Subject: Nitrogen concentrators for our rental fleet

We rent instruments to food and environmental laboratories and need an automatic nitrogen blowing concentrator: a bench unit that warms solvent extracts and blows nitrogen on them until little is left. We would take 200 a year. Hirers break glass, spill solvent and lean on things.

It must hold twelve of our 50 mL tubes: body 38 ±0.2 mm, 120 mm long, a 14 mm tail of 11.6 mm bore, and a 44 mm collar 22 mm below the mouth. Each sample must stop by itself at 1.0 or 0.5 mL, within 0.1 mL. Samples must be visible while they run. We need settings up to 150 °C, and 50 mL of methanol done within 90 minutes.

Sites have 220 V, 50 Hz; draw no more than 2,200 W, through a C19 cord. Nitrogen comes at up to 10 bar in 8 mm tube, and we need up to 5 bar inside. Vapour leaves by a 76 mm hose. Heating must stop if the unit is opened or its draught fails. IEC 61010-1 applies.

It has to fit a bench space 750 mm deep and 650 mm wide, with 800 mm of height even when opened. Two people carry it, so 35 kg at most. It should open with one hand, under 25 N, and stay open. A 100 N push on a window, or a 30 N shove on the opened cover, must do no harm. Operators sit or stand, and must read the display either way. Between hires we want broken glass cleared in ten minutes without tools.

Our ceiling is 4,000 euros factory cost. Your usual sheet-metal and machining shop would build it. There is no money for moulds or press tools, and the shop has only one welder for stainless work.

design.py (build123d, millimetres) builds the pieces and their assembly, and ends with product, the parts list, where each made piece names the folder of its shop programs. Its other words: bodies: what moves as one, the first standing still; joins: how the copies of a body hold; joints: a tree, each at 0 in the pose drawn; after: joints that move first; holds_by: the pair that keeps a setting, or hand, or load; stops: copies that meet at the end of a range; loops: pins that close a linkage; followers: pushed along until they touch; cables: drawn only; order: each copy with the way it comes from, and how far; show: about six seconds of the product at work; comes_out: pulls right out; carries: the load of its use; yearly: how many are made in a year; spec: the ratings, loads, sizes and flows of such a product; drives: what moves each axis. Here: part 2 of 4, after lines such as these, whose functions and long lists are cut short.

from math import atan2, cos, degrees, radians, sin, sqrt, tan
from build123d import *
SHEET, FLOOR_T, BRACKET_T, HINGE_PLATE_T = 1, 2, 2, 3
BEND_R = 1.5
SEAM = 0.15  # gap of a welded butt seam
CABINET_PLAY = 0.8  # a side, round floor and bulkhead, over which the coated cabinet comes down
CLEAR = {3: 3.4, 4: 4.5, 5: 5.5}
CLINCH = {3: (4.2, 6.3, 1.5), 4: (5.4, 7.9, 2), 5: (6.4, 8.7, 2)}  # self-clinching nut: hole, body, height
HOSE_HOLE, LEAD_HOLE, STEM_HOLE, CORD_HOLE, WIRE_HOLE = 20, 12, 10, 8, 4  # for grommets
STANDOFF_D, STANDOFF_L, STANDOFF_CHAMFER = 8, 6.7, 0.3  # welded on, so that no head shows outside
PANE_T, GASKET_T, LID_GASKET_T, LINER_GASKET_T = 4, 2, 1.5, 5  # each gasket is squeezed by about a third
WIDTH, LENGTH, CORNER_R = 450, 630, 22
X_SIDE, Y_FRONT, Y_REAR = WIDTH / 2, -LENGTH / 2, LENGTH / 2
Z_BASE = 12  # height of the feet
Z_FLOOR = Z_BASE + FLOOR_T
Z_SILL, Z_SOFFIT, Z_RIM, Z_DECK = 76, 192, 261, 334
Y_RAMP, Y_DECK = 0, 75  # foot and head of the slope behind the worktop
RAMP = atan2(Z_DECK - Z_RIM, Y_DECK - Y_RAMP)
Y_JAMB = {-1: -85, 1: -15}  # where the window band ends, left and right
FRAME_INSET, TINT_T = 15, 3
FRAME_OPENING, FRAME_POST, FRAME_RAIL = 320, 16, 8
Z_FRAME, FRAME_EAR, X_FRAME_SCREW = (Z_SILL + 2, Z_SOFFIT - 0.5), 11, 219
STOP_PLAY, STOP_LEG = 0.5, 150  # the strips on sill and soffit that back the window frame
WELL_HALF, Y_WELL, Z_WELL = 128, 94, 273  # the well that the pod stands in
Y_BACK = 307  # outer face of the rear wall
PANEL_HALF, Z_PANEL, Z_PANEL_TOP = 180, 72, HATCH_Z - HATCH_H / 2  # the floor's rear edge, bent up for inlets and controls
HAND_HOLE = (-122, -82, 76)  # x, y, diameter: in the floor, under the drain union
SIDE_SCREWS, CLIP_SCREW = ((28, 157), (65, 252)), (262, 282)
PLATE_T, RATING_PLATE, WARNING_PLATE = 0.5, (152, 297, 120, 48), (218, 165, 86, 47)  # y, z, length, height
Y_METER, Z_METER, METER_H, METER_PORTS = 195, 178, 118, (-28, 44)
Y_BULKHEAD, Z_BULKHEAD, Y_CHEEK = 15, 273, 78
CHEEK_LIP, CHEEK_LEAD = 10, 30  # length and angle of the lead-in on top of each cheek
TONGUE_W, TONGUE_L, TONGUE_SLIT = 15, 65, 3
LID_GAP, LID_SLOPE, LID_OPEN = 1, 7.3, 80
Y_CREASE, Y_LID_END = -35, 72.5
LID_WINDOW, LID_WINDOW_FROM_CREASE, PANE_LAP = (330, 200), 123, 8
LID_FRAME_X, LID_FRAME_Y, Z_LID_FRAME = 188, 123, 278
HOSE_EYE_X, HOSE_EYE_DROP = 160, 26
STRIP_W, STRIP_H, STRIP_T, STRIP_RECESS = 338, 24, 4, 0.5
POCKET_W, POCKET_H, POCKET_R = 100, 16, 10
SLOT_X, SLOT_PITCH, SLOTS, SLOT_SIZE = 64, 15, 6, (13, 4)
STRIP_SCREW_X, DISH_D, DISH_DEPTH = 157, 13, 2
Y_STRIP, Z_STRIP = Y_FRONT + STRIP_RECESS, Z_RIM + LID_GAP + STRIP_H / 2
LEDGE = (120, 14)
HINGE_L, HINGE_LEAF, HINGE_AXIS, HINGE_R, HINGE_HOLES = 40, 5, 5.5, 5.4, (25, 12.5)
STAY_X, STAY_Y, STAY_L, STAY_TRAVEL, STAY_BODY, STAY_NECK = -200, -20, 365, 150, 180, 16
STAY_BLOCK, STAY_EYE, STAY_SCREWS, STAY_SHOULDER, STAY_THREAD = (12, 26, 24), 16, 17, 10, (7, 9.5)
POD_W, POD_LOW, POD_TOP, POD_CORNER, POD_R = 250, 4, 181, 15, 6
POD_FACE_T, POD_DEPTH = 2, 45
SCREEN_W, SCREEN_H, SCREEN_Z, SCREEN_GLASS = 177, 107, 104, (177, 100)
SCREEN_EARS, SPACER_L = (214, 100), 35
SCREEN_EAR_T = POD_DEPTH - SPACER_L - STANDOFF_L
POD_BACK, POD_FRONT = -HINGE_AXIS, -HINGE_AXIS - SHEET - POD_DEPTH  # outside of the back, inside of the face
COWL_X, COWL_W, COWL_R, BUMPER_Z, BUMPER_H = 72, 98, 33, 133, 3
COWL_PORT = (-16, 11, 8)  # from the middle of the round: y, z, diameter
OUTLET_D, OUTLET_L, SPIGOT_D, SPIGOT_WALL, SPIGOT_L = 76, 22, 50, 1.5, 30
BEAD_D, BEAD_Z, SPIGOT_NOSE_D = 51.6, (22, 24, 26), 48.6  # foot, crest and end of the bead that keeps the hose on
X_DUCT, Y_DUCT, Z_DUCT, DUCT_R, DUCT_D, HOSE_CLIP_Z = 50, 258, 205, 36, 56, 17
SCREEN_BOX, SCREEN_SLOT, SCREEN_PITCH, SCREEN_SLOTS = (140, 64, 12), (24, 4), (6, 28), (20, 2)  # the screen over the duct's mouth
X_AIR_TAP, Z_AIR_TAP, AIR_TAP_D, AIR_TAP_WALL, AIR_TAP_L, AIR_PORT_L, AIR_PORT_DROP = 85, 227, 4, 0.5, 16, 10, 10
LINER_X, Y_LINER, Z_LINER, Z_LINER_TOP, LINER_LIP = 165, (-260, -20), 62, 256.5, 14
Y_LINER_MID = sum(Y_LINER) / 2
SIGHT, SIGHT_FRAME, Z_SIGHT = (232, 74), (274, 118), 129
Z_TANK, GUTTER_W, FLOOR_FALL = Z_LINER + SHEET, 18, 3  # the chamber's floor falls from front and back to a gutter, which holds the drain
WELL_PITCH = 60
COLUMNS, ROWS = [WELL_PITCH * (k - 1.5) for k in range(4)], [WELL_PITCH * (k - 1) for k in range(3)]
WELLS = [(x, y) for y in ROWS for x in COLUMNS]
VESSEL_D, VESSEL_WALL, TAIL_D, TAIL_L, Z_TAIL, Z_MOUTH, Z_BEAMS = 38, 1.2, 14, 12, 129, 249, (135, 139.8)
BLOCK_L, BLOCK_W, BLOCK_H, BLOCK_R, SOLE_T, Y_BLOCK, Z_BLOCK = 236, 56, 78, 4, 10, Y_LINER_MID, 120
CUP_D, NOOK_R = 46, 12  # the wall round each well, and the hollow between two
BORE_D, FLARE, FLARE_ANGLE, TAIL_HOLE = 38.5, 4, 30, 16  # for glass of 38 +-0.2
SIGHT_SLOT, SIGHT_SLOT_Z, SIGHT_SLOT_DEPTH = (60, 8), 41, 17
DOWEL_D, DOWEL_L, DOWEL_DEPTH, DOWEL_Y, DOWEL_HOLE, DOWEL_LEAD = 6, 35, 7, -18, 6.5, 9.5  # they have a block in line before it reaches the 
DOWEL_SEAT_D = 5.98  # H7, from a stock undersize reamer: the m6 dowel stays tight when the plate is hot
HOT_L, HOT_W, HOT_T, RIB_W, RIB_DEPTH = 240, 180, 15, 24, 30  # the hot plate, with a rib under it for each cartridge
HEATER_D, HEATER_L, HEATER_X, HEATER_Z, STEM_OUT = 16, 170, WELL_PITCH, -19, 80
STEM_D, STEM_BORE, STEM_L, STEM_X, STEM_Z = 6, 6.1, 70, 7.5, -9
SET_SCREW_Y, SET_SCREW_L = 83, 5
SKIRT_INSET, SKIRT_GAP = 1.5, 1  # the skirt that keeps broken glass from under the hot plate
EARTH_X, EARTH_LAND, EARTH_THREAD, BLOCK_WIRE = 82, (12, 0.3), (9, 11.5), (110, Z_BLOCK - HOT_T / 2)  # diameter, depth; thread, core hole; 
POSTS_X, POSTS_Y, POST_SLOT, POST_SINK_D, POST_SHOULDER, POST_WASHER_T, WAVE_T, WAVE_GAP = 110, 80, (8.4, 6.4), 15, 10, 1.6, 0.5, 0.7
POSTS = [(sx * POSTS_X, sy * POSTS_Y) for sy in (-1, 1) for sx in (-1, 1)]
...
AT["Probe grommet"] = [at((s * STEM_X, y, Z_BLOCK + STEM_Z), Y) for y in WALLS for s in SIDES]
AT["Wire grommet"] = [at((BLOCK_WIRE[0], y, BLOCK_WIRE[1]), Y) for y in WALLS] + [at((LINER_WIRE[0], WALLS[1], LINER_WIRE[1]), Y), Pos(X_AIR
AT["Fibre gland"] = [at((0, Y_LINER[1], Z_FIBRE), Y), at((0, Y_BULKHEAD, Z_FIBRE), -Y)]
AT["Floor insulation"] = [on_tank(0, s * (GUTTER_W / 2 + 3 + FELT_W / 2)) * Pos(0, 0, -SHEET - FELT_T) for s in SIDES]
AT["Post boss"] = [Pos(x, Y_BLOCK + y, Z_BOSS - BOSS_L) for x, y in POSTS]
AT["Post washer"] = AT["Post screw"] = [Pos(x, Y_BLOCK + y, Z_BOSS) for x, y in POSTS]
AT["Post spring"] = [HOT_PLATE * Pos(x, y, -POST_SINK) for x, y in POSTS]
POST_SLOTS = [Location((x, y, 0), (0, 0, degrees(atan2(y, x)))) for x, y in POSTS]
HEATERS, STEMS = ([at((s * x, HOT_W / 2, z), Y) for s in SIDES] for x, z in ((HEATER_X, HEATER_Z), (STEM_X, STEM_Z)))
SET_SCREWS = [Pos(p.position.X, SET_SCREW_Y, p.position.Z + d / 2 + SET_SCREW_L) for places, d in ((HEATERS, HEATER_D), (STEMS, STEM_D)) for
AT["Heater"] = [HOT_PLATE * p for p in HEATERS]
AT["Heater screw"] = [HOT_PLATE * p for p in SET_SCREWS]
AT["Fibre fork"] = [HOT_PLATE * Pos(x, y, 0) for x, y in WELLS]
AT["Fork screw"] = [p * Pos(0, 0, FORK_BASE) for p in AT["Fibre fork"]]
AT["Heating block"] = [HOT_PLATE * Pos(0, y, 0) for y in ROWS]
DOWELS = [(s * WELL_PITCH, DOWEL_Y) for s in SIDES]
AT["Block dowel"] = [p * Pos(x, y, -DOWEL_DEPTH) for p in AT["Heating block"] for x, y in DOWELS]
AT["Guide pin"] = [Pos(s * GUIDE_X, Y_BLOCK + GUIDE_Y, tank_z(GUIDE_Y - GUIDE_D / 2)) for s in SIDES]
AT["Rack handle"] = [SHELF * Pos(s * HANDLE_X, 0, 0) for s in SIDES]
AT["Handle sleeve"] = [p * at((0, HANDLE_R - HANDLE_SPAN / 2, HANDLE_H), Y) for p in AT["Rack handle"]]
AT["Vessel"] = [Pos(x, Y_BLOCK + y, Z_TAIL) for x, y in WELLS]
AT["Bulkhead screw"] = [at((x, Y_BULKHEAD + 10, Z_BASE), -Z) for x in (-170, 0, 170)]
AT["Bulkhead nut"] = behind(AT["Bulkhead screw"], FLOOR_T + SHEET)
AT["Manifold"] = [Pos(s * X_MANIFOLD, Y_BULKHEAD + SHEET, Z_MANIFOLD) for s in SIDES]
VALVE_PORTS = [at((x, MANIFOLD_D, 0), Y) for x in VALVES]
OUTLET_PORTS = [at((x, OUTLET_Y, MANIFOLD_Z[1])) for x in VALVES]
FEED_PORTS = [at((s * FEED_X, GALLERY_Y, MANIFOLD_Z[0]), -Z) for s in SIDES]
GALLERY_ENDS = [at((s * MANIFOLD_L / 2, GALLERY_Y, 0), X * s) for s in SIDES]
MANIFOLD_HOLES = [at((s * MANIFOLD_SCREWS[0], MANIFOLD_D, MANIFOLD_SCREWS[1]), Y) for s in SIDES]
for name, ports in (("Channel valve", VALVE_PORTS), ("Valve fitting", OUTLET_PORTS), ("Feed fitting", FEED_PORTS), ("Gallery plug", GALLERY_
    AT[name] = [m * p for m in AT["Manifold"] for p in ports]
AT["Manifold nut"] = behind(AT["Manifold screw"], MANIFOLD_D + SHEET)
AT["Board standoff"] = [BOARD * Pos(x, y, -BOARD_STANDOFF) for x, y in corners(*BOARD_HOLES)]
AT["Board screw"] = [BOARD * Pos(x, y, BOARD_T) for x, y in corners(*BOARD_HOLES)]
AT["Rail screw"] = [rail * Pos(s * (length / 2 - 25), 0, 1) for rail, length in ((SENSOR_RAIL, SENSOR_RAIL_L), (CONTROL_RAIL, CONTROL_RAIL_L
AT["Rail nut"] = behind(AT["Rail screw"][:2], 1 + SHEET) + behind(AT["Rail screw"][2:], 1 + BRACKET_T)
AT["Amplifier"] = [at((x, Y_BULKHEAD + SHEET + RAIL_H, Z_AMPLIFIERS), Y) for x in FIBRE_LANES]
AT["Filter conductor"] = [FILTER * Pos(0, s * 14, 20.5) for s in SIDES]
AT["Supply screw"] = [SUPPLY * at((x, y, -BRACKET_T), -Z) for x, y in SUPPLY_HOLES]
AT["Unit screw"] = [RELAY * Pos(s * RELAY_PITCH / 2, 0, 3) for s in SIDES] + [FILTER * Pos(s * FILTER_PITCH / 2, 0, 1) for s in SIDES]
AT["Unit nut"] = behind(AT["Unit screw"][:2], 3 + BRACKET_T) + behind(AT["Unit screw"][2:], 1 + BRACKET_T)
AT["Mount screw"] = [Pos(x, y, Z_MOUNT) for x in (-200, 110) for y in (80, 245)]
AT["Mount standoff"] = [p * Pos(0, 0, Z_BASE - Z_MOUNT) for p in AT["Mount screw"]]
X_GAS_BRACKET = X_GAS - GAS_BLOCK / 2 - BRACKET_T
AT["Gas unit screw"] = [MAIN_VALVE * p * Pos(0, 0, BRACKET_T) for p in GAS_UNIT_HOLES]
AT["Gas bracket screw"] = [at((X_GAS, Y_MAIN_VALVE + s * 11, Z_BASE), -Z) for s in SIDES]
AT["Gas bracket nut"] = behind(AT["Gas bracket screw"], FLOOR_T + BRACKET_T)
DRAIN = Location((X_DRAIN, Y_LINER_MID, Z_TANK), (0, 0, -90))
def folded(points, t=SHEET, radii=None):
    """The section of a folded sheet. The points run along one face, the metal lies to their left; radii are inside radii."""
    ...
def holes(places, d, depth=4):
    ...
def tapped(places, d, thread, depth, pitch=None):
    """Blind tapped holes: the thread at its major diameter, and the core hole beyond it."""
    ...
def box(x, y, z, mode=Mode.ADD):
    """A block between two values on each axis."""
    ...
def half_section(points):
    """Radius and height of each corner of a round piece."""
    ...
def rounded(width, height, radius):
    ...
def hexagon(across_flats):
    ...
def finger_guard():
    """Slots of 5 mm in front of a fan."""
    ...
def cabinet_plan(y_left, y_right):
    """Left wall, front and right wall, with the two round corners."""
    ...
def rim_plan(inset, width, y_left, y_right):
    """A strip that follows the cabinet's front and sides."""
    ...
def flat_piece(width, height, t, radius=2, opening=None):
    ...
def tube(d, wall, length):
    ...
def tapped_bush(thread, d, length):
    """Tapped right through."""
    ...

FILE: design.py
def make_window_frame():
    """It slides in last, glazed, and is screwed to the jambs by four ears, with its front against the window stops; without it the front bay is open to the hand."""
    x, y, ear = X_SIDE - FRAME_INSET, Y_FRONT + FRAME_INSET, X_SIDE - SHEET
    z, height, (low, high) = (Z_SILL + Z_SOFFIT) / 2, Z_SOFFIT - Z_SILL, Z_FRAME
    left, right = (Y_JAMB[s] - SHEET for s in SIDES)
    with BuildPart() as frame:
        extrude(Pos(0, 0, low) * folded([(-ear, left), (-x, left), (-x, y), (x, y), (x, right), (ear, right)]), amount=high - low, dir=Z)
        extrude(at((0, y, z), Y) * rounded(FRAME_OPENING, height - 2 * FRAME_RAIL, 6), amount=2, both=True, mode=Mode.SUBTRACT)
        for s in SIDES:
            extrude(at((s * x, (y + Y_JAMB[s]) / 2, z), X) * rounded(Y_JAMB[s] - y - 2 * FRAME_POST, height - 2 * FRAME_RAIL, 6), amount=2, both=True, mode=Mode.SUBTRACT)
            box((s * (x - SHEET), s * ear), (Y_JAMB[s] - 4, Y_JAMB[s]), (low + FRAME_EAR, high - FRAME_EAR), Mode.SUBTRACT)
        holes(AT["Frame screw"], CLEAR[3])
    return frame.part


def make_window_stop():
    """Tacked on edge to sill and soffit, it makes a rebate behind the frame's rails that takes a push from the front or from either side."""
    x, y = X_SIDE - FRAME_INSET - SHEET - STOP_PLAY, Y_FRONT + FRAME_INSET + SHEET + STOP_PLAY
    with BuildPart() as stop:
        extrude(folded([(-x, y + STOP_LEG), (-x, y), (x, y), (x, y + STOP_LEG)]), amount=FRAME_RAIL, dir=Z)
    return stop.part


TINT_H = Z_SOFFIT - Z_SILL - 1
SIDE_PANE = {s: Y_JAMB[s] - Y_FRONT - FRAME_INSET - 3 for s in SIDES}


def make_front_pane():
    return flat_piece(WIDTH - 2 * (FRAME_INSET - TINT_T), TINT_H, TINT_T, 0.5)


def make_left_pane():
    return flat_piece(SIDE_PANE[-1], TINT_H, TINT_T, 0.5)


def make_right_pane():
    return flat_piece(SIDE_PANE[1], TINT_H, TINT_T, 0.5)


def make_rating_plate():
    return flat_piece(*RATING_PLATE[2:], PLATE_T)


def make_warning_plate():
    return flat_piece(*WARNING_PLATE[2:], PLATE_T)


def make_floor():
    """Its rear edge is the panel for inlets, switch, fuse, cut-out and regulator, so that all mains wiring is done before the cabinet comes on."""
    inset, flange = SHEET + CABINET_PLAY, Z_BASE + 18
    x = X_SIDE - inset
    with BuildPart() as floor:
        box((6 - x, x - 6), (Y_FRONT + inset, Y_BACK - 6), (Z_BASE, Z_FLOOR))
        fillet(floor.edges().filter_by(Axis.Z).group_by(Axis.Y)[0], CORNER_R - 4)
        extrude(Plane.XZ * folded([(-x, flange), (-x, Z_BASE), (x, Z_BASE), (x, flange)], FLOOR_T), amount=288, both=True)
        extrude(Plane.YZ * folded([(Y_BACK - 10, Z_BASE), (Y_BACK, Z_BASE), (Y_BACK, Z_PANEL_TOP)], FLOOR_T), amount=PANEL_HALF, both=True)
        extrude(INLET * rounded(32.5, 24.5, 1), amount=4, both=True, mode=Mode.SUBTRACT)  # IEC 60320 C20 inlet
        extrude(MAINS_SWITCH * rounded(22.2, 30.2, 0.5), amount=4, both=True, mode=Mode.SUBTRACT)
        for places, d in (([CUT_OUT, FUSE], 12.5), ([GAS_INLET], 16.5), ([REGULATOR], 22.5), ([FLOOR_PLUG], HAND_HOLE[2]), ([FLOOR_STUD, MAIN_STUD], 4)):
            holes(places, d)
        for places, d in ((AT["Inlet nut"], 3), (AT["Cover nut"][5:], 4), (AT["Foot nut"], 5)):
            holes(places, CLINCH[d][0])
        holes(AT["Floor screw"] + AT["Liner screw"] + AT["Bulkhead screw"] + AT["Gas bracket screw"], CLEAR[4])
        holes(AT["Mount standoff"], 7.1)
    return floor.part


def make_bulkhead():  # walls the switching parts off from the solvent vapour
    x, low, high, lead = X_SIDE - SHEET - CABINET_PLAY, 32, 264, radians(CHEEK_LEAD)
    lip = [(x, high - 2), (x, high + 2), (x - CHEEK_LIP * sin(lead), high + 2 + CHEEK_LIP * cos(lead))]
    y, z = SIDE_SCREWS[0]
    edge, tip, root = y + TONGUE_W / 2, z - TONGUE_W / 2, z + TONGUE_L
    with BuildPart() as bulkhead:
        box((4 - x, x - 4), (Y_BULKHEAD, Y_BULKHEAD + SHEET), (Z_FLOOR + 4, Z_BULKHEAD))
        extrude(Pos(0, 0, low) * folded([(-x, Y_CHEEK), (-x, Y_BULKHEAD), (x, Y_BULKHEAD), (x, Y_CHEEK)]), amount=high - low, dir=Z)
        for points in (lip, [(-u, z) for u, z in lip[::-1]]):
            extrude(Plane.XZ.offset(-Y_CHEEK) * folded(points), amount=Y_CHEEK - Y_BULKHEAD - 8, dir=-Y)
        with BuildSketch(Plane.YZ.offset(x - 4), Plane.YZ.offset(-x - 1)):  # the slit round each tongue
            Polygon((Y_BULKHEAD, root), (Y_BULKHEAD, tip - TONGUE_SLIT), (edge + TONGUE_SLIT, tip - TONGUE_SLIT), (edge + TONGUE_SLIT, root),
                    (edge, root), (edge, tip), (edge - TONGUE_W, tip), (edge - TONGUE_W, root), align=None)
        extrude(amount=5, dir=X, mode=Mode.SUBTRACT)
        extrude(Plane.YZ * folded([(Y_BULKHEAD, low), (Y_BULKHEAD, Z_FLOOR), (Y_BULKHEAD + 18, Z_FLOOR)]), amount=200, both=True)
        extrude(AT["Fibre gland"][1] * rounded(GLAND[0] - 16, 8, 3), amount=2, both=True, mode=Mode.SUBTRACT)
        holes(AT["Side nut"] + AT["Bulkhead nut"] + AT["Manifold nut"] + AT["Rail nut"][:2], CLINCH[4][0], 2)
        holes(AT["Board standoff"], 4.2)
        holes(AT["Bulkhead grommet"], HOSE_HOLE)
        holes([*AT["Probe grommet"][2:], AIR_GROMMET], STEM_HOLE)
        holes([BULKHEAD_STUD], 4)
        holes(AT["Wire grommet"][1:3], WIRE_HOLE)
        holes([FRONT_SOCKET], 12.5)
        holes([at((X_DUCT, Y_BULKHEAD, Z_DUCT), Y)], DUCT_D)
    return bulkhead.part


def make_mounting_plate():  # also the solid-state relay's heat sink
    with BuildPart() as plate:
        box(MOUNT_X, MOUNT_Y, (Z_MOUNT - BRACKET_T, Z_MOUNT))
        fillet(plate.edges().filter_by(Axis.Z), 4)
        holes(AT["Mount screw"], CLEAR[4])
        holes(AT["Supply screw"], CLEAR[3])
        holes(AT["Unit nut"] + AT["Rail nut"][2:], CLINCH[4][0])
    return plate.part


def make_gas_bracket():
    with BuildPart() as bracket:
        extrude(Plane.XZ.offset(20 - Y_MAIN_VALVE) * folded([(X_GAS_BRACKET, Z_PANEL + 12), (X_GAS_BRACKET, Z_FLOOR), (X_GAS + 10, Z_FLOOR)], BRACKET_T), amount=40, dir=Y)
        holes(AT["Gas unit screw"], CLEAR[4])
        holes(AT["Gas bracket nut"], CLINCH[4][0])
    return bracket.part


# ---------------------------------------------------------------- lid
def make_lid_top():
    inset = SHEET + SEAM
    with BuildPart() as top:
        extrude(Plane.YZ * folded([(Y_LID_END, Z_DECK), (Y_CREASE, Z_DECK), (Y_FRONT + inset, lid_top_z(Y_FRONT + inset))]), amount=X_SIDE - inset, both=True)
        fillet(top.edges().filter_by(lambda e: e.length < 2 * SHEET).group_by(Axis.Y)[0], CORNER_R - inset)
        extrude(LID * rounded(*LID_WINDOW, 1), amount=3, both=True, mode=Mode.SUBTRACT)
        holes(AT["Lid hinge screw"], CLEAR[4], 10)
    return top.part


def make_lid_skirt():
    low, foot = Z_RIM + LID_GAP, Y_RAMP - LID_GAP * tan(RAMP / 2)
    with BuildPart() as skirt:
        extrude(Pos(0, 0, low) * cabinet_plan(Y_LID_END, Y_LID_END), amount=Z_DECK - low, dir=Z)
        with BuildSketch(Plane.YZ):
            Polygon((Y_FRONT, low), (foot, low), (Y_LID_END, low + (Y_LID_END - foot) * tan(RAMP)), (Y_LID_END, Z_DECK), (Y_CREASE, Z_DECK), (Y_FRONT, lid_top_z(Y_FRONT)), align=None)
        extrude(amount=X_SIDE, both=True, mode=Mode.INTERSECT)
        box((-STRIP_W / 2 - 0.4, STRIP_W / 2 + 0.4), (Y_FRONT, Y_FRONT + SHEET), (low, low + STRIP_H + 0.4), Mode.SUBTRACT)
    return skirt.part


def make_handle_strip():
    """The finger pocket, and the slots through which the exhaust fan draws its air."""
    with BuildPart() as strip:
        with BuildSketch():
            RectangleRounded(STRIP_W, STRIP_H, 1)
            with Locations((0, STRIP_H / 2)):
                RectangleRounded(POCKET_W, 2 * POCKET_H, POCKET_R, mode=Mode.SUBTRACT)
            with Locations([(s * (SLOT_X + SLOT_PITCH * k), 0) for s in SIDES for k in range(SLOTS)]):
                SlotOverall(*SLOT_SIZE, rotation=90, mode=Mode.SUBTRACT)
        extrude(amount=-STRIP_T)
        with Locations([(s * STRIP_SCREW_X, 0, 0) for s in SIDES]):
            CounterBoreHole(CLEAR[4] / 2, DISH_D / 2, DISH_DEPTH)
    return strip.part


def make_handle_baffle():
    x, y, step, depth = STRIP_W / 2, Y_STRIP + STRIP_T, 144, 20
    with BuildPart() as baffle:
        extrude(Pos(0, 0, Z_RIM + 2) * folded([(-x, y), (-step, y), (-step, y + depth), (step, y + depth), (step, y), (x, y)]), amount=STRIP_H + 4, dir=Z)
        holes(AT["Handle screw"], CLEAR[4], 6)
    return baffle.part


def make_handle_lug():
    slope = radians(LID_SLOPE)
    top = lid_top_z(Y_STRIP + STRIP_T + SHEET) - SHEET / cos(slope) - Z_STRIP
    with BuildPart() as lug:
        extrude(Plane.YZ * folded([(18 * cos(slope), top + 18 * sin(slope)), (0, top), (0, -8)], BRACKET_T), amount=9, both=True)
        holes([at((0, 0, 0), Y)], CLINCH[4][0])
    return lug.part


def make_lid_frame():  # clamps the pane and carries the gas bars
    x, top, to_frame = LID_FRAME_X, -LID_FRAME_DROP, LID.inverse()
    with BuildPart() as frame:
        extrude(Plane.XZ.offset(LID_FRAME_Y) * folded([(x, -70), (x, top), (-x, top), (-x, -70)]), amount=2 * LID_FRAME_Y - 3, dir=Y)
        split(bisect_by=Plane(to_frame * Pos(0, 0, Z_LID_FRAME)), keep=Keep.TOP)  # the flanges end level
        extrude(Plane.YZ * folded([(LID_FRAME_Y + SHEET, -HOSE_EYE_DROP - 17), (LID_FRAME_Y + SHEET, top), (LID_FRAME_Y - 6, top)]), amount=x - 8, both=True)
        extrude(Pos(0, 0, top) * rounded(*LID_WINDOW, 1), amount=2, both=True, mode=Mode.SUBTRACT)
        holes([Pos(u, v, top) for u, v in LID_STANDOFFS], CLEAR[4])
        holes([to_frame * p for p in AT["Bar screw"]], CLEAR[4])
        holes([to_frame * p for p in AT["Lid grommet"]], HOSE_HOLE)
        holes([to_frame * LID_STUD], 4)
    return frame.part


def make_finger_ledge():  # backs the skirt's edge over the pocket
    return flat_piece(*LEDGE, BRACKET_T)


def make_standoff():
    return tapped_bush(4, STANDOFF_D, STANDOFF_L)


def make_lid_pane():
    return flat_piece(*(v + 2 * PANE_LAP for v in LID_WINDOW), PANE_T)


def make_lid_pane_gasket():  # FKM sponge
    return flat_piece(*(v + 2 * PANE_LAP for v in LID_WINDOW), GASKET_T, opening=[v + 1 for v in LID_WINDOW])


def make_lid_gasket():  # soft enough for the lid to sink into it under its own weight
    with BuildPart() as gasket:
        extrude(Pos(0, 0, Z_RIM) * rim_plan(0.3, 8, Y_RAMP - 4, Y_RAMP - 4), amount=LID_GASKET_T, dir=Z)
    return gasket.part


def make_stay_foot():
    with BuildPart() as foot:
        Box(*STAY_BLOCK, align=UP)
        tapped(STAY_HOLES, 4, *STAY_THREAD)
        holes([STAY_PIN], 5, STAY_BLOCK[0])  # M5
    return foot.part


def make_stay_head():  # comes off the raised lid with the stay
    with BuildPart() as head:
        Box(*STAY_BLOCK, align=UP)
        holes(STAY_HOLES, CLEAR[4], STAY_BLOCK[2])
        holes([STAY_PIN], 5, STAY_BLOCK[0])  # M5
    return head.part


def make_stay_seat():  # leads the stay's force into the side wall
    wall = X_SIDE - SHEET + STAY_X
    with BuildPart() as seat:
        extrude(Plane.XZ * folded([(wall, -18), (wall, 0), (-10, 0)], BRACKET_T), amount=28, both=True)
        holes(STAY_HOLES, CLEAR[4])
    return seat.part


BAR_NEEDLE_PORTS = [at((x, 0, -BAR_FLAT), -Z) for x in COLUMNS]
BAR_HUB_SCREWS = [p * Pos(HUB_SCREW_X, 0, 0) for p in BAR_NEEDLE_PORTS]
BAR_FEED_PORTS = [at((x, BAR_FLAT, 0), Y) for x in COLUMNS]
BAR_ENDS = [at((s * BAR_L / 2, k * BAR_SCREWS / 2, 0), X * s) for s in SIDES for k in SIDES]


def make_gas_bar():
    """Each needle has a feed of its own, so that each vessel is shut off at its own end point."""
    with BuildPart() as bar:
        Cylinder(BAR_D / 2, BAR_L, rotation=(0, 90, 0))
        for x in COLUMNS:  # seats of the needle hubs
            box((x + BAR_SEAT[0], x + BAR_SEAT[1]), (-BAR_D / 2, BAR_D / 2), (-BAR_D / 2, -BAR_FLAT), Mode.SUBTRACT)
        with Locations(*BAR_FEED_PORTS):
            Cylinder(SPOT_D / 2, 3, align=UP, mode=Mode.SUBTRACT)
        holes(BAR_NEEDLE_PORTS, *SEAL_SEAT)
        holes(BAR_NEEDLE_PORTS, NEEDLE_PORT_D, BAR_FLAT)
        tapped(BAR_HUB_SCREWS, 4, *BAR_HUB_THREAD)
        tapped(BAR_FEED_PORTS, 5, *BAR_FEED_THREAD)
        tapped(BAR_ENDS, 4, *BAR_END_THREAD)
    return bar.part

def make_needle_hub():
    """The needle is brazed through it in a jig. Its stub in the bar and the thumb screw beside it give every needle the same aim."""
    with BuildPart() as hub:
        box(HUB_X, (-HUB_W / 2, HUB_W / 2), (-HUB_T, 0))
        fillet(hub.edges().filter_by(Axis.Z), 3)
        holes([Pos()], HUB_BORE)
        holes([Pos(HUB_SCREW_X, 0, 0)], CLEAR[4])
    return hub.part


def make_needle():  # slanted and off the vessel's middle, so that the gas swirls
    with BuildPart() as needle:
        with BuildLine(Plane.XZ):
            stem = Line((0, 0), (0, -NEEDLE_STEM))
            bend = JernArc(stem @ 1, stem % 1, NEEDLE_R, NEEDLE_SLANT)
            Line(bend @ 1, bend @ 1 + (bend % 1) * NEEDLE_TIP)
        with BuildSketch():
            Circle(NEEDLE_D / 2)
            Circle(NEEDLE_D / 2 - NEEDLE_WALL, mode=Mode.SUBTRACT)
        sweep()
    return needle.part


# ---------------------------------------------------------------- screen pod and exhaust
def pod_outline(inset=0.0):
    x, top, corner = POD_W / 2 - inset, POD_TOP - inset, POD_CORNER - inset * (2 - sqrt(2))
    return [(x, POD_LOW), (x, top - corner), (x - corner, top), (corner - x, top), (-x, top - corner), (-x, POD_LOW)]


def make_pod_face():
    with BuildPart() as face:
        with BuildSketch(Plane.XZ.offset(-POD_FRONT)) as outline:
            Polygon(*pod_outline(), align=None)
            fillet(outline.vertices().sort_by(Axis.Y)[2:], POD_R)
            with Locations((0, SCREEN_Z)):
                RectangleRounded(SCREEN_W, SCREEN_H, 1, mode=Mode.SUBTRACT)
        extrude(amount=POD_FACE_T)
        holes([POD.inverse() * p for p in AT["Pod face screw"]], CLEAR[4])
    return face.part


def make_pod_wall():
    with BuildPart() as wall:
        extrude(Plane.XZ.offset(-POD_FRONT) * folded(pod_outline(), radii=[POD_R - SHEET] * 4), amount=POD_BACK - POD_FRONT, dir=Y)
    return wall.part


def make_pod_back():  # its flange is the pod's underside
    inset = SHEET + 0.3
    with BuildPart() as back:
        with BuildSketch(Plane.XZ.offset(-POD_BACK)) as outline:
            Polygon(*[(x, max(z, POD_LOW + 5)) for x, z in pod_outline(inset)], align=None)
            fillet(outline.vertices().sort_by(Axis.Y)[2:], POD_R - inset)
        extrude(amount=SHEET)
        extrude(Plane.YZ * folded([(POD_FRONT + 0.5, POD_LOW), (POD_BACK, POD_LOW), (POD_BACK, POD_LOW + 8)]), amount=POD_W / 2 - inset, both=True)
        holes([POD.inverse() * p for p in AT["Pod back screw"] + AT["Hinge spacer"]], CLEAR[4])
        holes([POD.inverse() * POD_GROMMET], CORD_HOLE)
    return back.part


def make_cowl():
    front, rear, top = Y_COWL - COWL_R, Y_COWL + COWL_R, Z_COWL + COWL_R
    with BuildPart() as cowl:
        section = folded([(rear, Z_WELL), (rear, top), (front, top), (front, Z_WELL + SHEET), (front - 17, Z_WELL + SHEET)], radii=[COWL_R - SHEET] * 2 + [BEND_R])
        extrude(Plane.YZ.offset(COWL_X) * section, amount=COWL_W / 2, both=True)
        extrude(GUARDS[0] * finger_guard(), amount=2, both=True, mode=Mode.SUBTRACT)
        holes(AT["Fan screw"][:4], CLEAR[5])
        holes(AT["Cowl screw"], CLEAR[4])
    return cowl.part


def make_cowl_cheek():
    with BuildPart() as cheek:
        with BuildSketch(Plane.YZ):
            Circle(COWL_R)
            Rectangle(2 * COWL_R, Z_COWL - Z_WELL, align=(Align.CENTER, Align.MAX))
            with Locations(COWL_PORT[:2]):
                Circle(COWL_PORT[2] / 2, mode=Mode.SUBTRACT)  # test port for the air flow
        extrude(amount=SHEET / 2, both=True)
    return cheek.part


def make_exhaust_outlet():  # for a 76 mm hose
    return tube(OUTLET_D, SPIGOT_WALL, OUTLET_L)


def make_duct_spigot():  # for a 50 mm hose: a tapered nose leads it on, and its clip sits behind the bead
    r, bore, (foot, crest, end) = SPIGOT_D / 2, SPIGOT_D / 2 - SPIGOT_WALL, BEAD_Z
    with BuildPart() as spigot:
        revolve(half_section([(bore, 0), (r, 0), (r, foot), (BEAD_D / 2, crest), (BEAD_D / 2, end), (SPIGOT_NOSE_D / 2, SPIGOT_L), (bore, SPIGOT_L)]))
    return spigot.part


def make_duct_screen():
    """Tacked to the liner over the duct's mouth and the air tap. If a wipe covers it, both sides of the air switch see the same suction."""
    (width, height, depth), relief = SCREEN_BOX, 3
    x, y = width / 2, height / 2
    with BuildPart() as screen:
        extrude(Plane.XZ * folded([(x, 0), (x, depth), (-x, depth), (-x, 0)]), amount=y - relief, both=True)
        extrude(Plane.YZ * folded([(y, 0), (y, depth), (-y, depth), (-y, 0)]), amount=x - relief, both=True)
        with BuildSketch(Plane.XY.offset(depth)):
            with GridLocations(*SCREEN_PITCH, *SCREEN_SLOTS):
                SlotOverall(*SCREEN_SLOT, rotation=90)
        extrude(amount=-SHEET, mode=Mode.SUBTRACT)
    return screen.part


def make_air_tap():  # for a 4 mm bore hose
    return tube(AIR_TAP_D, AIR_TAP_WALL, AIR_TAP_L)


# ---------------------------------------------------------------- chamber
def make_liner():
    """Front, floor and back of the chamber."""
    front, rear, lip = *Y_LINER, Z_LINER_TOP - SHEET
    foot, gutter = tank_z(rear - Y_LINER_MID) - SHEET, [(Y_LINER_MID + s * GUTTER_W / 2, Z_LINER) for s in SIDES]
    with BuildPart() as liner:
        extrude(Plane.YZ * folded([(front - LINER_LIP, lip), (front, lip), (front, foot), *gutter, (rear, foot), (rear, lip), (rear + LINER_LIP, lip)]), amount=LINER_X, both=True)
        for y, s in zip(Y_LINER, SIDES):  # the lips run on under the gasket's corners, and are welded to those of the sides
            box((-LINER_X - LINER_LIP, LINER_X + LINER_LIP), (y + s * 2, y + s * LINER_LIP), (lip, Z_LINER_TOP))
        extrude(SIGHT_AT * rounded(*SIGHT, 1), amount=2, both=True, mode=Mode.SUBTRACT)
        extrude(AT["Fibre gland"][0] * rounded(GLAND[0] - 16, 8, 3), amount=2, both=True, mode=Mode.SUBTRACT)
        holes(AT["Sight screw"], CLEAR[4])
        holes([LINER_STUD], 4)
        holes(AT["Liner grommet"], HOSE_HOLE)
        holes(AT["Probe grommet"][:2], STEM_HOLE)
        holes(AT["Wire grommet"][:1], WIRE_HOLE)
        holes([on_tank(x, y) for x, y in POSTS + [(s * GUIDE_X, GUIDE_Y) for s in SIDES]], PILOT_D + 0.2)
        holes([AIR_TAP], AIR_TAP_D + 0.2)
        holes(AT["Duct spigot"][:1], SPIGOT_D - 2 * SPIGOT_WALL)
        holes([DRAIN], DRAIN_D + 0.2)
    return liner.part


def make_liner_side():
    """An end of the chamber, which runs on down as its leg."""
    top, depth = Z_LINER_TOP - Z_FLOOR, Y_LINER[1] - Y_LINER[0]
    with BuildPart() as side:
        extrude(Plane.XZ * folded([(LINER_LIP, top), (0, top), (0, 0), (18, 0)]), amount=depth / 2, both=True)
        holes([Pos(x, y, 0) for x, y in LINER_FEET], CLINCH[4][0])
        holes([at((0, s * (Y_DRAIN_HOSE - Y_LINER_MID), Z_DRAIN - Z_FLOOR), X) for s in SIDES], LEAD_HOLE)  # for the drain hose
        extrude(at((0, 0, (Z_LINER - Z_FLOOR) / 2), X) * rounded(170, 26, 8), amount=2, both=True, mode=Mode.SUBTRACT)  # keeps the heat from the floor
    return side.part


def make_drain_pipe():
    with BuildPart() as pipe:
        with BuildLine(Plane.XZ):
            drop = Z_DRAIN - Z_LINER - SHEET
            FilletPolyline((0, 0), (0, drop), (-DRAIN_R - DRAIN_RUN, drop), radius=DRAIN_R)
        with BuildSketch():
            Circle(DRAIN_D / 2)
            Circle(DRAIN_D / 2 - DRAIN_WALL, mode=Mode.SUBTRACT)
        sweep()
    return pipe.part


def make_sight_frame():
    return flat_piece(*SIGHT_FRAME, BRACKET_T, opening=SIGHT)


def make_sight_pane():
    return flat_piece(*(v + 12 for v in SIGHT), PANE_T)


def make_sight_gasket():  # FKM sponge
    return flat_piece(*(v + 12 for v in SIGHT), GASKET_T, opening=[v + 1 for v in SIGHT])


def make_liner_gasket():  # FKM sponge
    depth = Y_LINER[1] - Y_LINER[0]
    return flat_piece(2 * LINER_X + 22, depth + 22, LINER_GASKET_T, 4, (2 * LINER_X + 2, depth + 2))


def make_fibre_gland():
    with BuildPart() as gland:
        extrude(rounded(*GLAND, 3), amount=GLAND_T)
        holes([Pos(x, 0, 0) for x in FIBRE_LANES], FIBRE_D - 0.2)
    return gland.part


def make_floor_insulation():  # glass-fibre felt
    with BuildPart() as felt:
        Box(2 * LINER_X - 10, FELT_W, FELT_T, align=UP)
    return felt.part


def make_rear_insulation():  # glass-fibre felt
    low, duct = Z_FIBRE + 14, DUCT_D / 2 + 3
    with BuildPart() as felt:
        box((-LINER_X, LINER_X), (Y_LINER[1], Y_LINER[1] + FELT_T), (low, Z_LINER_TOP - 6))
        box([s * (HEATER_X + HOSE_HOLE - 5) for s in SIDES], (Y_LINER[1], Y_LINER[1] + FELT_T), (low, Z_BLOCK + 2), Mode.SUBTRACT)  # for the stems
        with BuildSketch(Plane.XZ.offset(-Y_LINER[1])):  # for the duct and the air tap
            with Locations((X_DUCT - duct, Z_DUCT)):
                RectangleRounded(X_AIR_TAP + 7 - X_DUCT + duct, 2 * duct, 6, align=(Align.MIN, Align.CENTER))
        extrude(amount=FELT_T, both=True, mode=Mode.SUBTRACT)
        holes(AT["Wire grommet"][:1], WIRE_HOLE + 6, FELT_T)
    return felt.part


CONE_TIP = Z_TAIL + TAIL_L - TAIL_D / 2 - Z_BLOCK  # glass and well end in the same cone of 90 degrees
BORE_DEPTH = BLOCK_H - CONE_TIP - BORE_D / 2
FORK_POCKET = (FORK_L + 2 * FORK_PLAY, FORK_W + 2 * FORK_PLAY, FORK_H + FORK_PLAY)
NOOK_Y = sqrt((CUP_D / 2 + NOOK_R) ** 2 - (WELL_PITCH / 2) ** 2)
SIGHT_SLOTS = [at((x, -CUP_D / 2, SIGHT_SLOT_Z), -Y) for x in COLUMNS]


def cup_arcs():
    """Start, middle and end of each arc round the four cups, clockwise."""
    u, v = (value * CUP_D / (CUP_D + 2 * NOOK_R) for value in (WELL_PITCH / 2, NOOK_Y))
    points = []
    for x in COLUMNS[:-1]:
        points += [(x + u, v), (x + WELL_PITCH / 2, NOOK_Y - NOOK_R), (x + WELL_PITCH - u, v), (x + WELL_PITCH, CUP_D / 2)]
    points[-1] = (COLUMNS[-1] + CUP_D / 2, 0)
    points += [(-x, -y) for x, y in points] + points[:1]
    return [points[k:k + 3] for k in range(0, len(points) - 1, 2)]


def make_heating_block():
    """No lead, sensor or screw is fast to it: it lifts off its dowels by hand, with whatever has broken in it, and lays forks and hot plate open to a cloth."""
    flare = FLARE * tan(radians(FLARE_ANGLE))
    with BuildPart() as block:
        extrude(rounded(BLOCK_L, BLOCK_W, BLOCK_R), amount=SOLE_T)
        with BuildSketch():
            with BuildLine():
                for arc in cup_arcs():
                    ThreePointArc(*arc)
            make_face()
        extrude(amount=BLOCK_H, dir=Z)
        with Locations([(x, 0, BLOCK_H) for x in COLUMNS]):
            Hole(BORE_D / 2, BORE_DEPTH)
            Hole(TAIL_HOLE / 2, BLOCK_H)
            Cone(BORE_D / 2, BORE_D / 2 + flare, FLARE, align=DOWN, mode=Mode.SUBTRACT)
        with Locations([(x, 0, CONE_TIP) for x in COLUMNS]):
            Cone(0, BORE_D / 2, BORE_D / 2, align=UP, mode=Mode.SUBTRACT)
        with BuildSketch():
            with Locations([(x, 0) for x in COLUMNS]):
                SlotOverall(*FORK_POCKET[:2])
        extrude(amount=FORK_POCKET[2], mode=Mode.SUBTRACT)
        with BuildSketch(*SIGHT_SLOTS):
            SlotOverall(*SIGHT_SLOT, rotation=90)
        extrude(amount=-SIGHT_SLOT_DEPTH, mode=Mode.SUBTRACT)
        with Locations(*[at((x, y, 0), -Z) for x, y in DOWELS]):
            CounterSinkHole(DOWEL_HOLE / 2, DOWEL_LEAD / 2, SOLE_T, 90)
    return block.part


DOWEL_SEATS = [Pos(x, row + y, 0) for row in ROWS for x, y in DOWELS]
SET_THREADS = [(Pos(p.position.X, SET_SCREW_Y, 0), SET_SCREW_L + 2 - p.position.Z) for p in SET_SCREWS]


def make_hot_plate():
    """It stays in the chamber with all that has a lead. The forks stop its only openings, so that no glass falls through it."""
    with BuildPart() as plate:
        extrude(rounded(HOT_L, HOT_W, BLOCK_R), amount=-HOT_T)
        with Locations([(s * HEATER_X, 0, 0) for s in SIDES]):
            Box(RIB_W, HOT_W, RIB_DEPTH, align=DOWN)
        holes(HEATERS, HEATER_D, HEATER_L)  # H7
        holes(HEATERS, HEATER_D - 0.2, HEATER_L + 1)
        holes(STEMS, STEM_BORE, STEM_L + 0.5)
        for place, depth in SET_THREADS:
            holes([place], 4, depth)  # M4, into the heater's or the stem's bore
        tapped([Pos(x, y, 0) for x, y in WELLS], 4, *FORK_THREAD)
        holes([Pos(x + FERRULE_X, y, 0) for x, y in WELLS], FERRULE_HOLE, HOT_T)
        holes(DOWEL_SEATS, DOWEL_SEAT_D, DOWEL_DEPTH)  # H7
        holes(DOWEL_SEATS, DOWEL_D - 0.2, DOWEL_DEPTH + 1)
        holes(POST_SLOTS, POST_SINK_D, POST_SINK)
        with BuildSketch():
            with Locations(*POST_SLOTS):
                SlotOverall(*POST_SLOT)
        extrude(amount=-HOT_T, mode=Mode.SUBTRACT)
        with Locations(BLOCK_EARTH):  # a land for the earth tag, masked from the coat
            Cylinder(EARTH_LAND[0] / 2, EARTH_LAND[1], align=UP, mode=Mode.SUBTRACT)
        tapped([BLOCK_EARTH], 4, *EARTH_THREAD)
    return plate.part


def plate_skirt(s):
    """Half of the skirt under the hot plate's edge. Its gaps let spills through, but are narrower than the vessels' glass is thick."""
    x, y, wall = HOT_L / 2 - SKIRT_INSET, HOT_W / 2 - SKIRT_INSET, (s * HOT_W / 2, s * (HOT_W / 2 - 5))
    top, rib = Z_BLOCK - HOT_T - SKIRT_GAP, RIB_W / 2 + SKIRT_GAP
    edge = [(HOT_W / 2, 0), (HOT_W / 2, tank_z(HOT_W / 2) + SEAM), (GUTTER_W / 2, Z_TANK + SEAM), (GUTTER_W / 2, Z_TANK + SKIRT_GAP)]
    with BuildPart() as skirt:
        extrude(Pos(0, 0, Z_LINER) * folded([(s * x, s * SEAM), (s * x, s * y), (-s * x, s * y), (-s * x, s * SEAM)]), amount=top - Z_LINER, dir=Z)
        with BuildSketch(Plane.YZ):  # the chamber's floor, and a gap over its gutter
            Polygon(*edge, *[(-v, z) for v, z in edge[::-1]], align=None)
        extrude(amount=HOT_L / 2, both=True, mode=Mode.SUBTRACT)
        box((10 - x, x - 10), wall, (Z_LINER, tank_z(y) + SKIRT_GAP), Mode.SUBTRACT)
        for k in SIDES:  # for the hot plate's ribs
            box((k * HEATER_X - rib, k * HEATER_X + rib), wall, (Z_BLOCK - RIB_DEPTH - SKIRT_GAP, Z_BLOCK), Mode.SUBTRACT)
        if s > 0:
            holes([at((lane, y, Z_FIBRE), Y) for lane in FIBRE_LANES], FIBRE_D + 1)
    return skirt.part


def make_front_skirt():
    return plate_skirt(-1)


def make_rear_skirt():  # the forks' fibres are threaded through it
    return plate_skirt(1)


def pilot():
    """The end of a pin that stands in a hole of the chamber's floor, and is seal-welded from below."""
    return [(0, -SHEET), (PILOT_D / 2, -SHEET), (PILOT_D / 2, 0)]


def make_post_boss():
    r, c = BOSS_D / 2, STANDOFF_CHAMFER
    with BuildPart() as boss:
        revolve(half_section([*pilot(), (r, 0), (r, BOSS_L - c), (r - c, BOSS_L), (0, BOSS_L)]))
        tapped([Pos(0, 0, BOSS_L)], 5, *BOSS_THREAD)
    return boss.part


def make_guide_pin():  # has the rack in line before the glass enters the wells
    r = GUIDE_D / 2
    with BuildPart() as pin:
        revolve(half_section([*pilot(), (r, 0), (r, GUIDE_L - GUIDE_TAPER), (GUIDE_TIP_D / 2, GUIDE_L), (0, GUIDE_L)]))
    return pin.part


def rack_holes(z):
    holes([Pos(u, v, z) for u, v in WELLS], RACK_HOLE)
    holes([Pos(u, v, z) for u, v in corners(2 * HANDLE_X, HANDLE_SPAN)], HANDLE_D + 0.2)


def make_rack():
    y, (toe, heel) = RACK_W / 2, RACK_FOOT_X
    leg = [(toe, 0), (heel, 0), (RACK_X, RACK_SLANT), (RACK_X, RACK_H)]
    edge = [(RACK_FOOT_W / 2, 0), (RACK_FOOT_W / 2, 4), (LEG_W / 2, RACK_SLANT - 4), (LEG_W / 2, RACK_H - 40), (y - 4, RACK_H - 10), (y - 4, RACK_H)]
    with BuildPart() as rack:
        extrude(Plane.XZ * folded(leg + [(-u, z) for u, z in leg[::-1]]), amount=LEG_W / 2, both=True)
        with BuildSketch(Plane.YZ):
            Polygon(*edge, *[(-v, z) for v, z in edge[::-1]], align=None)
        extrude(amount=RACK_X, both=True, mode=Mode.INTERSECT)
        extrude(Plane.YZ * folded([(y, RACK_H - RACK_FLANGE), (y, RACK_H), (-y, RACK_H), (-y, RACK_H - RACK_FLANGE)]), amount=RACK_X - 5, both=True)
        extrude(at((0, 0, RACK_H / 2), X) * rounded(*LEG_WINDOW, 12), amount=RACK_X, both=True, mode=Mode.SUBTRACT)
        rack_holes(RACK_H)
        with BuildSketch():  # a hole and a slot for the guide pins
            with Locations((-GUIDE_X, GUIDE_Y)):
                Circle(GUIDE_D / 2 + 0.2)
            with Locations((GUIDE_X, GUIDE_Y)):
                SlotOverall(GUIDE_D + 2.4, GUIDE_D + 0.4)
        extrude(amount=SHEET, mode=Mode.SUBTRACT)
    return rack.part


def make_rack_shelf():  # spot-welded between the rack's flanges; holds the vessels upright
    y, top = RACK_W / 2 - SHEET, SHELF_DROP - 4
    with BuildPart() as shelf:
        extrude(Plane.YZ * folded([(-y, top), (-y, 0), (y, 0), (y, top)]), amount=RACK_X - 5, both=True)
        rack_holes(0)
    return shelf.part


def make_rack_handle():
    y = HANDLE_SPAN / 2
    with BuildPart() as handle:
        with BuildLine(Plane.YZ):
            FilletPolyline((-y, 0), (-y, HANDLE_H), (y, HANDLE_H), (y, 0), radius=HANDLE_R)
        with BuildSketch():
            with Locations((0, -y)):
                Circle(HANDLE_D / 2)
        sweep()
    return handle.part


def make_manifold():  # a gallery feeds six valve seats; each valve's chamber has its own outlet
    with BuildPart() as manifold:
        box((-MANIFOLD_L / 2, MANIFOLD_L / 2), (0, MANIFOLD_D), MANIFOLD_Z)
        holes(GALLERY_ENDS[:1], GALLERY_D, MANIFOLD_L)
        holes(GALLERY_ENDS, 8, GALLERY_THREAD)  # M8 x 1 for taper plugs, set in thread sealant
        tapped(VALVE_PORTS, 10, VALVE_THREAD, VALVE_DEPTH, 1)  # M10 x 1
        holes(VALVE_PORTS, SEAT_D, MANIFOLD_D - GALLERY_Y)
        tapped(OUTLET_PORTS, 5, FITTING_THREAD, MANIFOLD_Z[1])
        tapped(FEED_PORTS, 5, FITTING_THREAD, -MANIFOLD_Z[0])
        holes(MANIFOLD_HOLES, CLEAR[4], MANIFOLD_D)
    return manifold.part


def make_driver_board():  # sixteen PWM outputs on RS-485, and the buzzer
    with BuildPart() as board:
        extrude(rounded(BOARD_W, BOARD_H, BOARD_R), amount=BOARD_T)
        holes([Pos(x, y, 0) for x, y in corners(*BOARD_HOLES)], 3.2)
    return board.part


# ---------------------------------------------------------------- standard parts
def shank(d, length):
    tip = min(0.12 * d, 0.6)
    return [(0, -length), (d / 2 - tip, -length), (d / 2, tip - length)]

def make_button_screw(d, length):  # ISO 7380
    r, h = 0.95 * d, 0.55 * d
    with BuildPart() as screw:
        with BuildSketch(Plane.XZ):
            with BuildLine():
                Polyline((0.4 * d, h), (0, h), *shank(d, length), (d / 2, 0), (r, 0), (r, 0.15 * h))
                RadiusArc((r, 0.15 * h), (0.4 * d, h), -1.1 * d)
            make_face()
        revolve()
        extrude(Pos(0, 0, h) * hexagon({3: 2, 4: 2.5, 5: 3}[d]), amount=-0.6 * h, mode=Mode.SUBTRACT)
    return screw.part


def make_cap_screw(d, length):  # ISO 4762
    r = {4: 3.5, 5: 4.25}[d]
    with BuildPart() as screw:
        revolve(half_section([*shank(d, length), (d / 2, 0), (r, 0), (r, 0.9 * d), (r - 0.1 * d, d), (0, d)]))
        extrude(Pos(0, 0, d) * hexagon(d - 1), amount=-0.55 * d, mode=Mode.SUBTRACT)
    return screw.part


def make_countersunk_screw(length):  # ISO 10642 M4
    with BuildPart() as screw:
        revolve(half_section([*shank(4, length), (2, -2.48), (4.48, 0), (0, 0)]))
        extrude(hexagon(2.5), amount=-1.7, mode=Mode.SUBTRACT)
    return screw.part


def make_set_screw(d, length):  # ISO 4026
    with BuildPart() as screw:
        revolve(half_section([*shank(d, length), (d / 2, 0), (0, 0)]))
        extrude(hexagon(d / 2), amount=-0.39 * length, mode=Mode.SUBTRACT)
    return screw.part


def make_thumb_screw(d, length):  # DIN 653
    r, h = 2 * d, 3.5
    with BuildPart() as screw:
        revolve(half_section([*shank(d, length), (d / 2, 0), (r - 0.4, 0), (r, 0.4), (r, h - 0.4), (r - 0.4, h), (0, h)]))
        with PolarLocations(r, 24):
            Box(0.5, 0.5, 2 * h, rotation=(0, 0, 45), mode=Mode.SUBTRACT)  # knurl
    return screw.part


def make_o_ring(bore, cord):
    with BuildPart() as seal:
        Torus((bore + cord) / 2, cord / 2)
    return seal.part


def make_nut(d, across_flats, height):
    with BuildPart() as nut:
        extrude(hexagon(across_flats), amount=height)
        Hole(d / 2)
    return nut.part


def make_clinch_nut(d):
    hole, body, height = CLINCH[d]
    with BuildPart() as nut:
        revolve(half_section([(d / 2, -0.9), (hole / 2, -0.9), (hole / 2, 0), (body / 2, 0), (body / 2, height), (d / 2, height)]))
    return nut.part


def make_earth_stud():
    with BuildPart() as stud:
        revolve(half_section([(0, 0), (2, 0), (2, 11.5), (1.55, 12), (0, 12)]))
    return stud.part


def make_earth_tag():
    with BuildPart() as tag:
        Cylinder(4.5, TAG_T, align=UP)
        box((0, 16), (-2, 2), (0, TAG_T))
        box((9, 16), (-2, 2), (0, 4))
        Hole(2.15)
    return tag.part


def make_toothed_washer():  # DIN 6798 A, M4
    with BuildPart() as washer:
        Cylinder(4, WASHER_T, align=UP)
        with PolarLocations(4, 11):
            Box(1.6, 0.3, 2, mode=Mode.SUBTRACT)
        Hole(2.15)
    return washer.part


def make_pod_spacer():
    with BuildPart() as spacer:
        extrude(hexagon(7), amount=SPACER_L)
        Cylinder(2, 8, align=DOWN)
        holes([Pos(0, 0, SPACER_L)], 4, 9)
    return spacer.part


def make_hinge_spacer():
    with BuildPart() as spacer:
        extrude(hexagon(7), amount=POD_DEPTH)
        holes([Pos(), Pos(0, 0, POD_DEPTH)], 4, 9)
    return spacer.part


def make_shoulder_screw(shoulder):  # ISO 7379, 6 mm, M5
    top = shoulder + 4.5
    with BuildPart() as pin:
        revolve(half_section([*shank(5, 9.5), (2.5, -2.4), (1.93, -2.4), (1.93, 0), (3, 0), (3, shoulder), (5, shoulder), (5, top - 0.4), (4.6, top), (0, top)]))
        extrude(Pos(0, 0, top) * hexagon(3), amount=-2.4, mode=Mode.SUBTRACT)
    return pin.part


def make_fan_screw():  # tapping screw 4.8 x 13
    with BuildPart() as screw:
        revolve(half_section([(0, -13), (0.5, -13), (2.4, -9.16), (2.4, 0), (4.55, 0), (4.55, 2.3), (3.05, 4), (0, 4)]))
        for size in ((4.6, 0.9), (0.9, 4.6)):
            with Locations((0, 0, 4)):
                Box(*size, 2.4, align=DOWN, mode=Mode.SUBTRACT)
    return screw.part


def make_gallery_plug():  # DIN 906 M8 x 1, taper 1 : 16
    with BuildPart() as plug:
        revolve(half_section([(0, -8), (3.3, -8), (3.9, -7.4), (4.1, -0.6), (3.5, 0), (0, 0)]))
        extrude(hexagon(4), amount=-4, mode=Mode.SUBTRACT)
    return plug.part


def make_foot():
    with BuildPart() as foot:
        revolve(half_section([(2.65, 0), (12.5, 0), (10.7, 1 - Z_BASE), (9.7, -Z_BASE), (5.5, -Z_BASE), (5.5, -3.4), (6.3, -3.4), (6.3, -2.4), (2.65, -2.4)]))
    return foot.part


def make_foot_washer():
    with BuildPart() as washer:
        revolve(half_section([(2.65, -3.4), (6.3, -3.4), (6.3, -2.4), (2.65, -2.4)]))
    return washer.part


def make_bumper():
    with BuildPart() as bumper:
        Cone(4.2, 5, BUMPER_H, align=DOWN)
    return bumper.part


def make_magnet():
    with BuildPart() as magnet:
        Cylinder(5, 3, align=UP)
    return magnet.part


def make_grommet(hole, bore, flange, lip=2):
    with BuildPart() as grommet:
        revolve(half_section([(bore / 2, lip), (flange / 2 - 1, lip), (flange / 2, 0), (hole / 2, 0), (hole / 2, -SHEET), (flange / 2 - 0.5, -SHEET), (hole / 2, -SHEET - lip), (bore / 2, -SHEET - lip)]))
    return grommet.part


def make_blanking_grommet(hole, lip, bore=0, t=SHEET):
    r, rim, barb = hole / 2, hole / 2 + 1.5 * lip, hole / 2 + 0.6 * lip
    with BuildPart() as grommet:
        revolve(half_section([(bore / 2, lip), (rim - lip / 2, lip), (rim, 0), (r, 0), (r, -t), (barb, -t), (r - 0.2 * lip, -t - lip), (bore / 2, -t - lip)]))
    return grommet.part


def make_ramp_grommet():  # closes on each of six hoses, so that no vapour sinks into the rear bay
    with BuildPart() as grommet:
        add(make_blanking_grommet(HOSE_HOLE, 2))
        with PolarLocations(HOSE_RING, 6):
            Hole(1.95)
    return grommet.part


def make_hose_clip():  # DIN 3017, drawn tight
    r, band, width = DUCT_D / 2 - 0.3, 0.7, 9
    with BuildPart() as clip:
        Cylinder(r + band, width)
        box((r, r + 9), (-8, 8), (-width / 2 - 1, width / 2 + 1))  # the worm's housing
        extrude(at((r + 5, 8, 0), Y) * hexagon(7), amount=6)
        Hole(r)
    return clip.part


def make_dowel(d, length):  # ISO 2338
    with BuildPart() as dowel:
        Cylinder(d / 2, length, align=UP)
        chamfer(dowel.edges().filter_by(GeomType.CIRCLE), 0.1 * d)
    return dowel.part


def make_cable_clip():
    with BuildPart() as clip:
        box((-5, 11), (-5, 5), (0, 2))
        with Locations(at((11, 0, 4.5), Y)):
            Cylinder(4.5, 10)
            Cylinder(3.2, 10, mode=Mode.SUBTRACT)
        Hole(2.15)
    return clip.part


# ---------------------------------------------------------------- bought units
def hinge_leaf(side, knuckles):
    """The pin runs along x."""
    half = HINGE_L / 2
    with BuildPart() as leaf:
        box((-half, half), (side * (HINGE_R + 0.3), side * half), (0, HINGE_LEAF))
        fillet(leaf.edges().filter_by(Axis.Z).group_by(lambda e: side * e.center().Y)[-1], 2)
        for a, b in knuckles:
            box((a, b), (side, side * (HINGE_R + 1)), (0, HINGE_LEAF))
            with Locations(at(((a + b) / 2, 0, HINGE_AXIS), X)):
                Cylinder(HINGE_R, b - a)
        with Locations(at((0, 0, HINGE_AXIS), X)):
            Cylinder(2.5, HINGE_L, mode=Mode.ADD if side > 0 else Mode.SUBTRACT)  # the friction pin is fast in the fixed leaf
        with Locations(*hinge_screws([Pos()], side)):
            CounterSinkHole(2.15, 4.48, counter_sink_angle=90)
    return leaf.part


def make_hinge_fixed_leaf():
    return hinge_leaf(1, [(-HINGE_L / 2, -8.1), (8.1, HINGE_L / 2)])


def make_hinge_moving_leaf():
    return hinge_leaf(-1, [(-8, 8)])


def stay_eye(z, way):
    with Locations(at((0, 0, z), X)):
        Cylinder(6, 6)
    box((-3, 3), (-3, 3), (z, z + way * STAY_NECK))
    holes([at((0, 0, z), X)], 6.1)


STAY_END = STAY_L - STAY_NECK
STAY_MOUTH = STAY_END - STAY_BODY
STAY_PISTON = STAY_MOUTH + 16


def make_stay_tube():
    with BuildPart() as body:
        revolve(half_section([(3.03, STAY_MOUTH), (7.5, STAY_MOUTH), (7.5, STAY_END - 2), (5.5, STAY_END), (0, STAY_END), (0, STAY_END - 3), (6.5, STAY_END - 3), (6.5, STAY_PISTON), (3.03, STAY_PISTON)]))
        stay_eye(STAY_L, -1)
    return body.part


def make_stay_rod():
    with BuildPart() as rod:
        revolve(half_section([(0, STAY_NECK - 1), (3, STAY_NECK - 1), (3, STAY_PISTON), (6.47, STAY_PISTON), (6.47, STAY_PISTON + 10), (0, STAY_PISTON + 10)]))
        stay_eye(0, 1)
    return rod.part


def make_screen_case():
    with BuildPart() as case:
        extrude(rounded(200, 128, 3), amount=22)
        for x, y in corners(*SCREEN_EARS):
            box((x - 8, x + 8), (y - 7, y + 7), (STANDOFF_L, STANDOFF_L + SCREEN_EAR_T))
            holes([Pos(x, y, STANDOFF_L)], CLEAR[4])
        Box(*SCREEN_GLASS, 2, align=UP, mode=Mode.SUBTRACT)
        box((-10, 10), (64, 70), (10, 20))  # socket for supply and data
    return case.part


def make_screen_glass():
    with BuildPart() as glass:
        Box(*SCREEN_GLASS, 2, align=UP)
    return glass.part


def make_flowmeter():
    low, high = METER_PORTS
    with BuildPart() as meter:
        extrude(rounded(26, METER_H, 1), amount=12)
        ports = [Pos(0, y, -10) for y in METER_PORTS]
        with Locations(*ports):
            Cylinder(6, 10, align=UP)  # M12 x 1
        holes(ports, 5, 5)
        holes(ports, 3, 16)
        holes([at((0, (low + high) / 2, 6), Y)], 5, (high - low) / 2)  # the float's tube
        holes([Pos(0, low, 12)], 5, 4)
        for y in range(low + 18, high - 2, 5):  # the scale
            box((4, 10), (y - 0.3, y + 0.3), (11.7, 12), Mode.SUBTRACT)
    return meter.part


def make_flow_knob():
    with BuildPart() as knob:
        revolve(half_section([(0, -4), (2.5, -4), (2.5, 1), (10, 1), (11, 2), (11, 16), (9, 19), (0, 19)]))
        with PolarLocations(11.6, 18):
            Cylinder(1.1, 40, mode=Mode.SUBTRACT)
    return knob.part
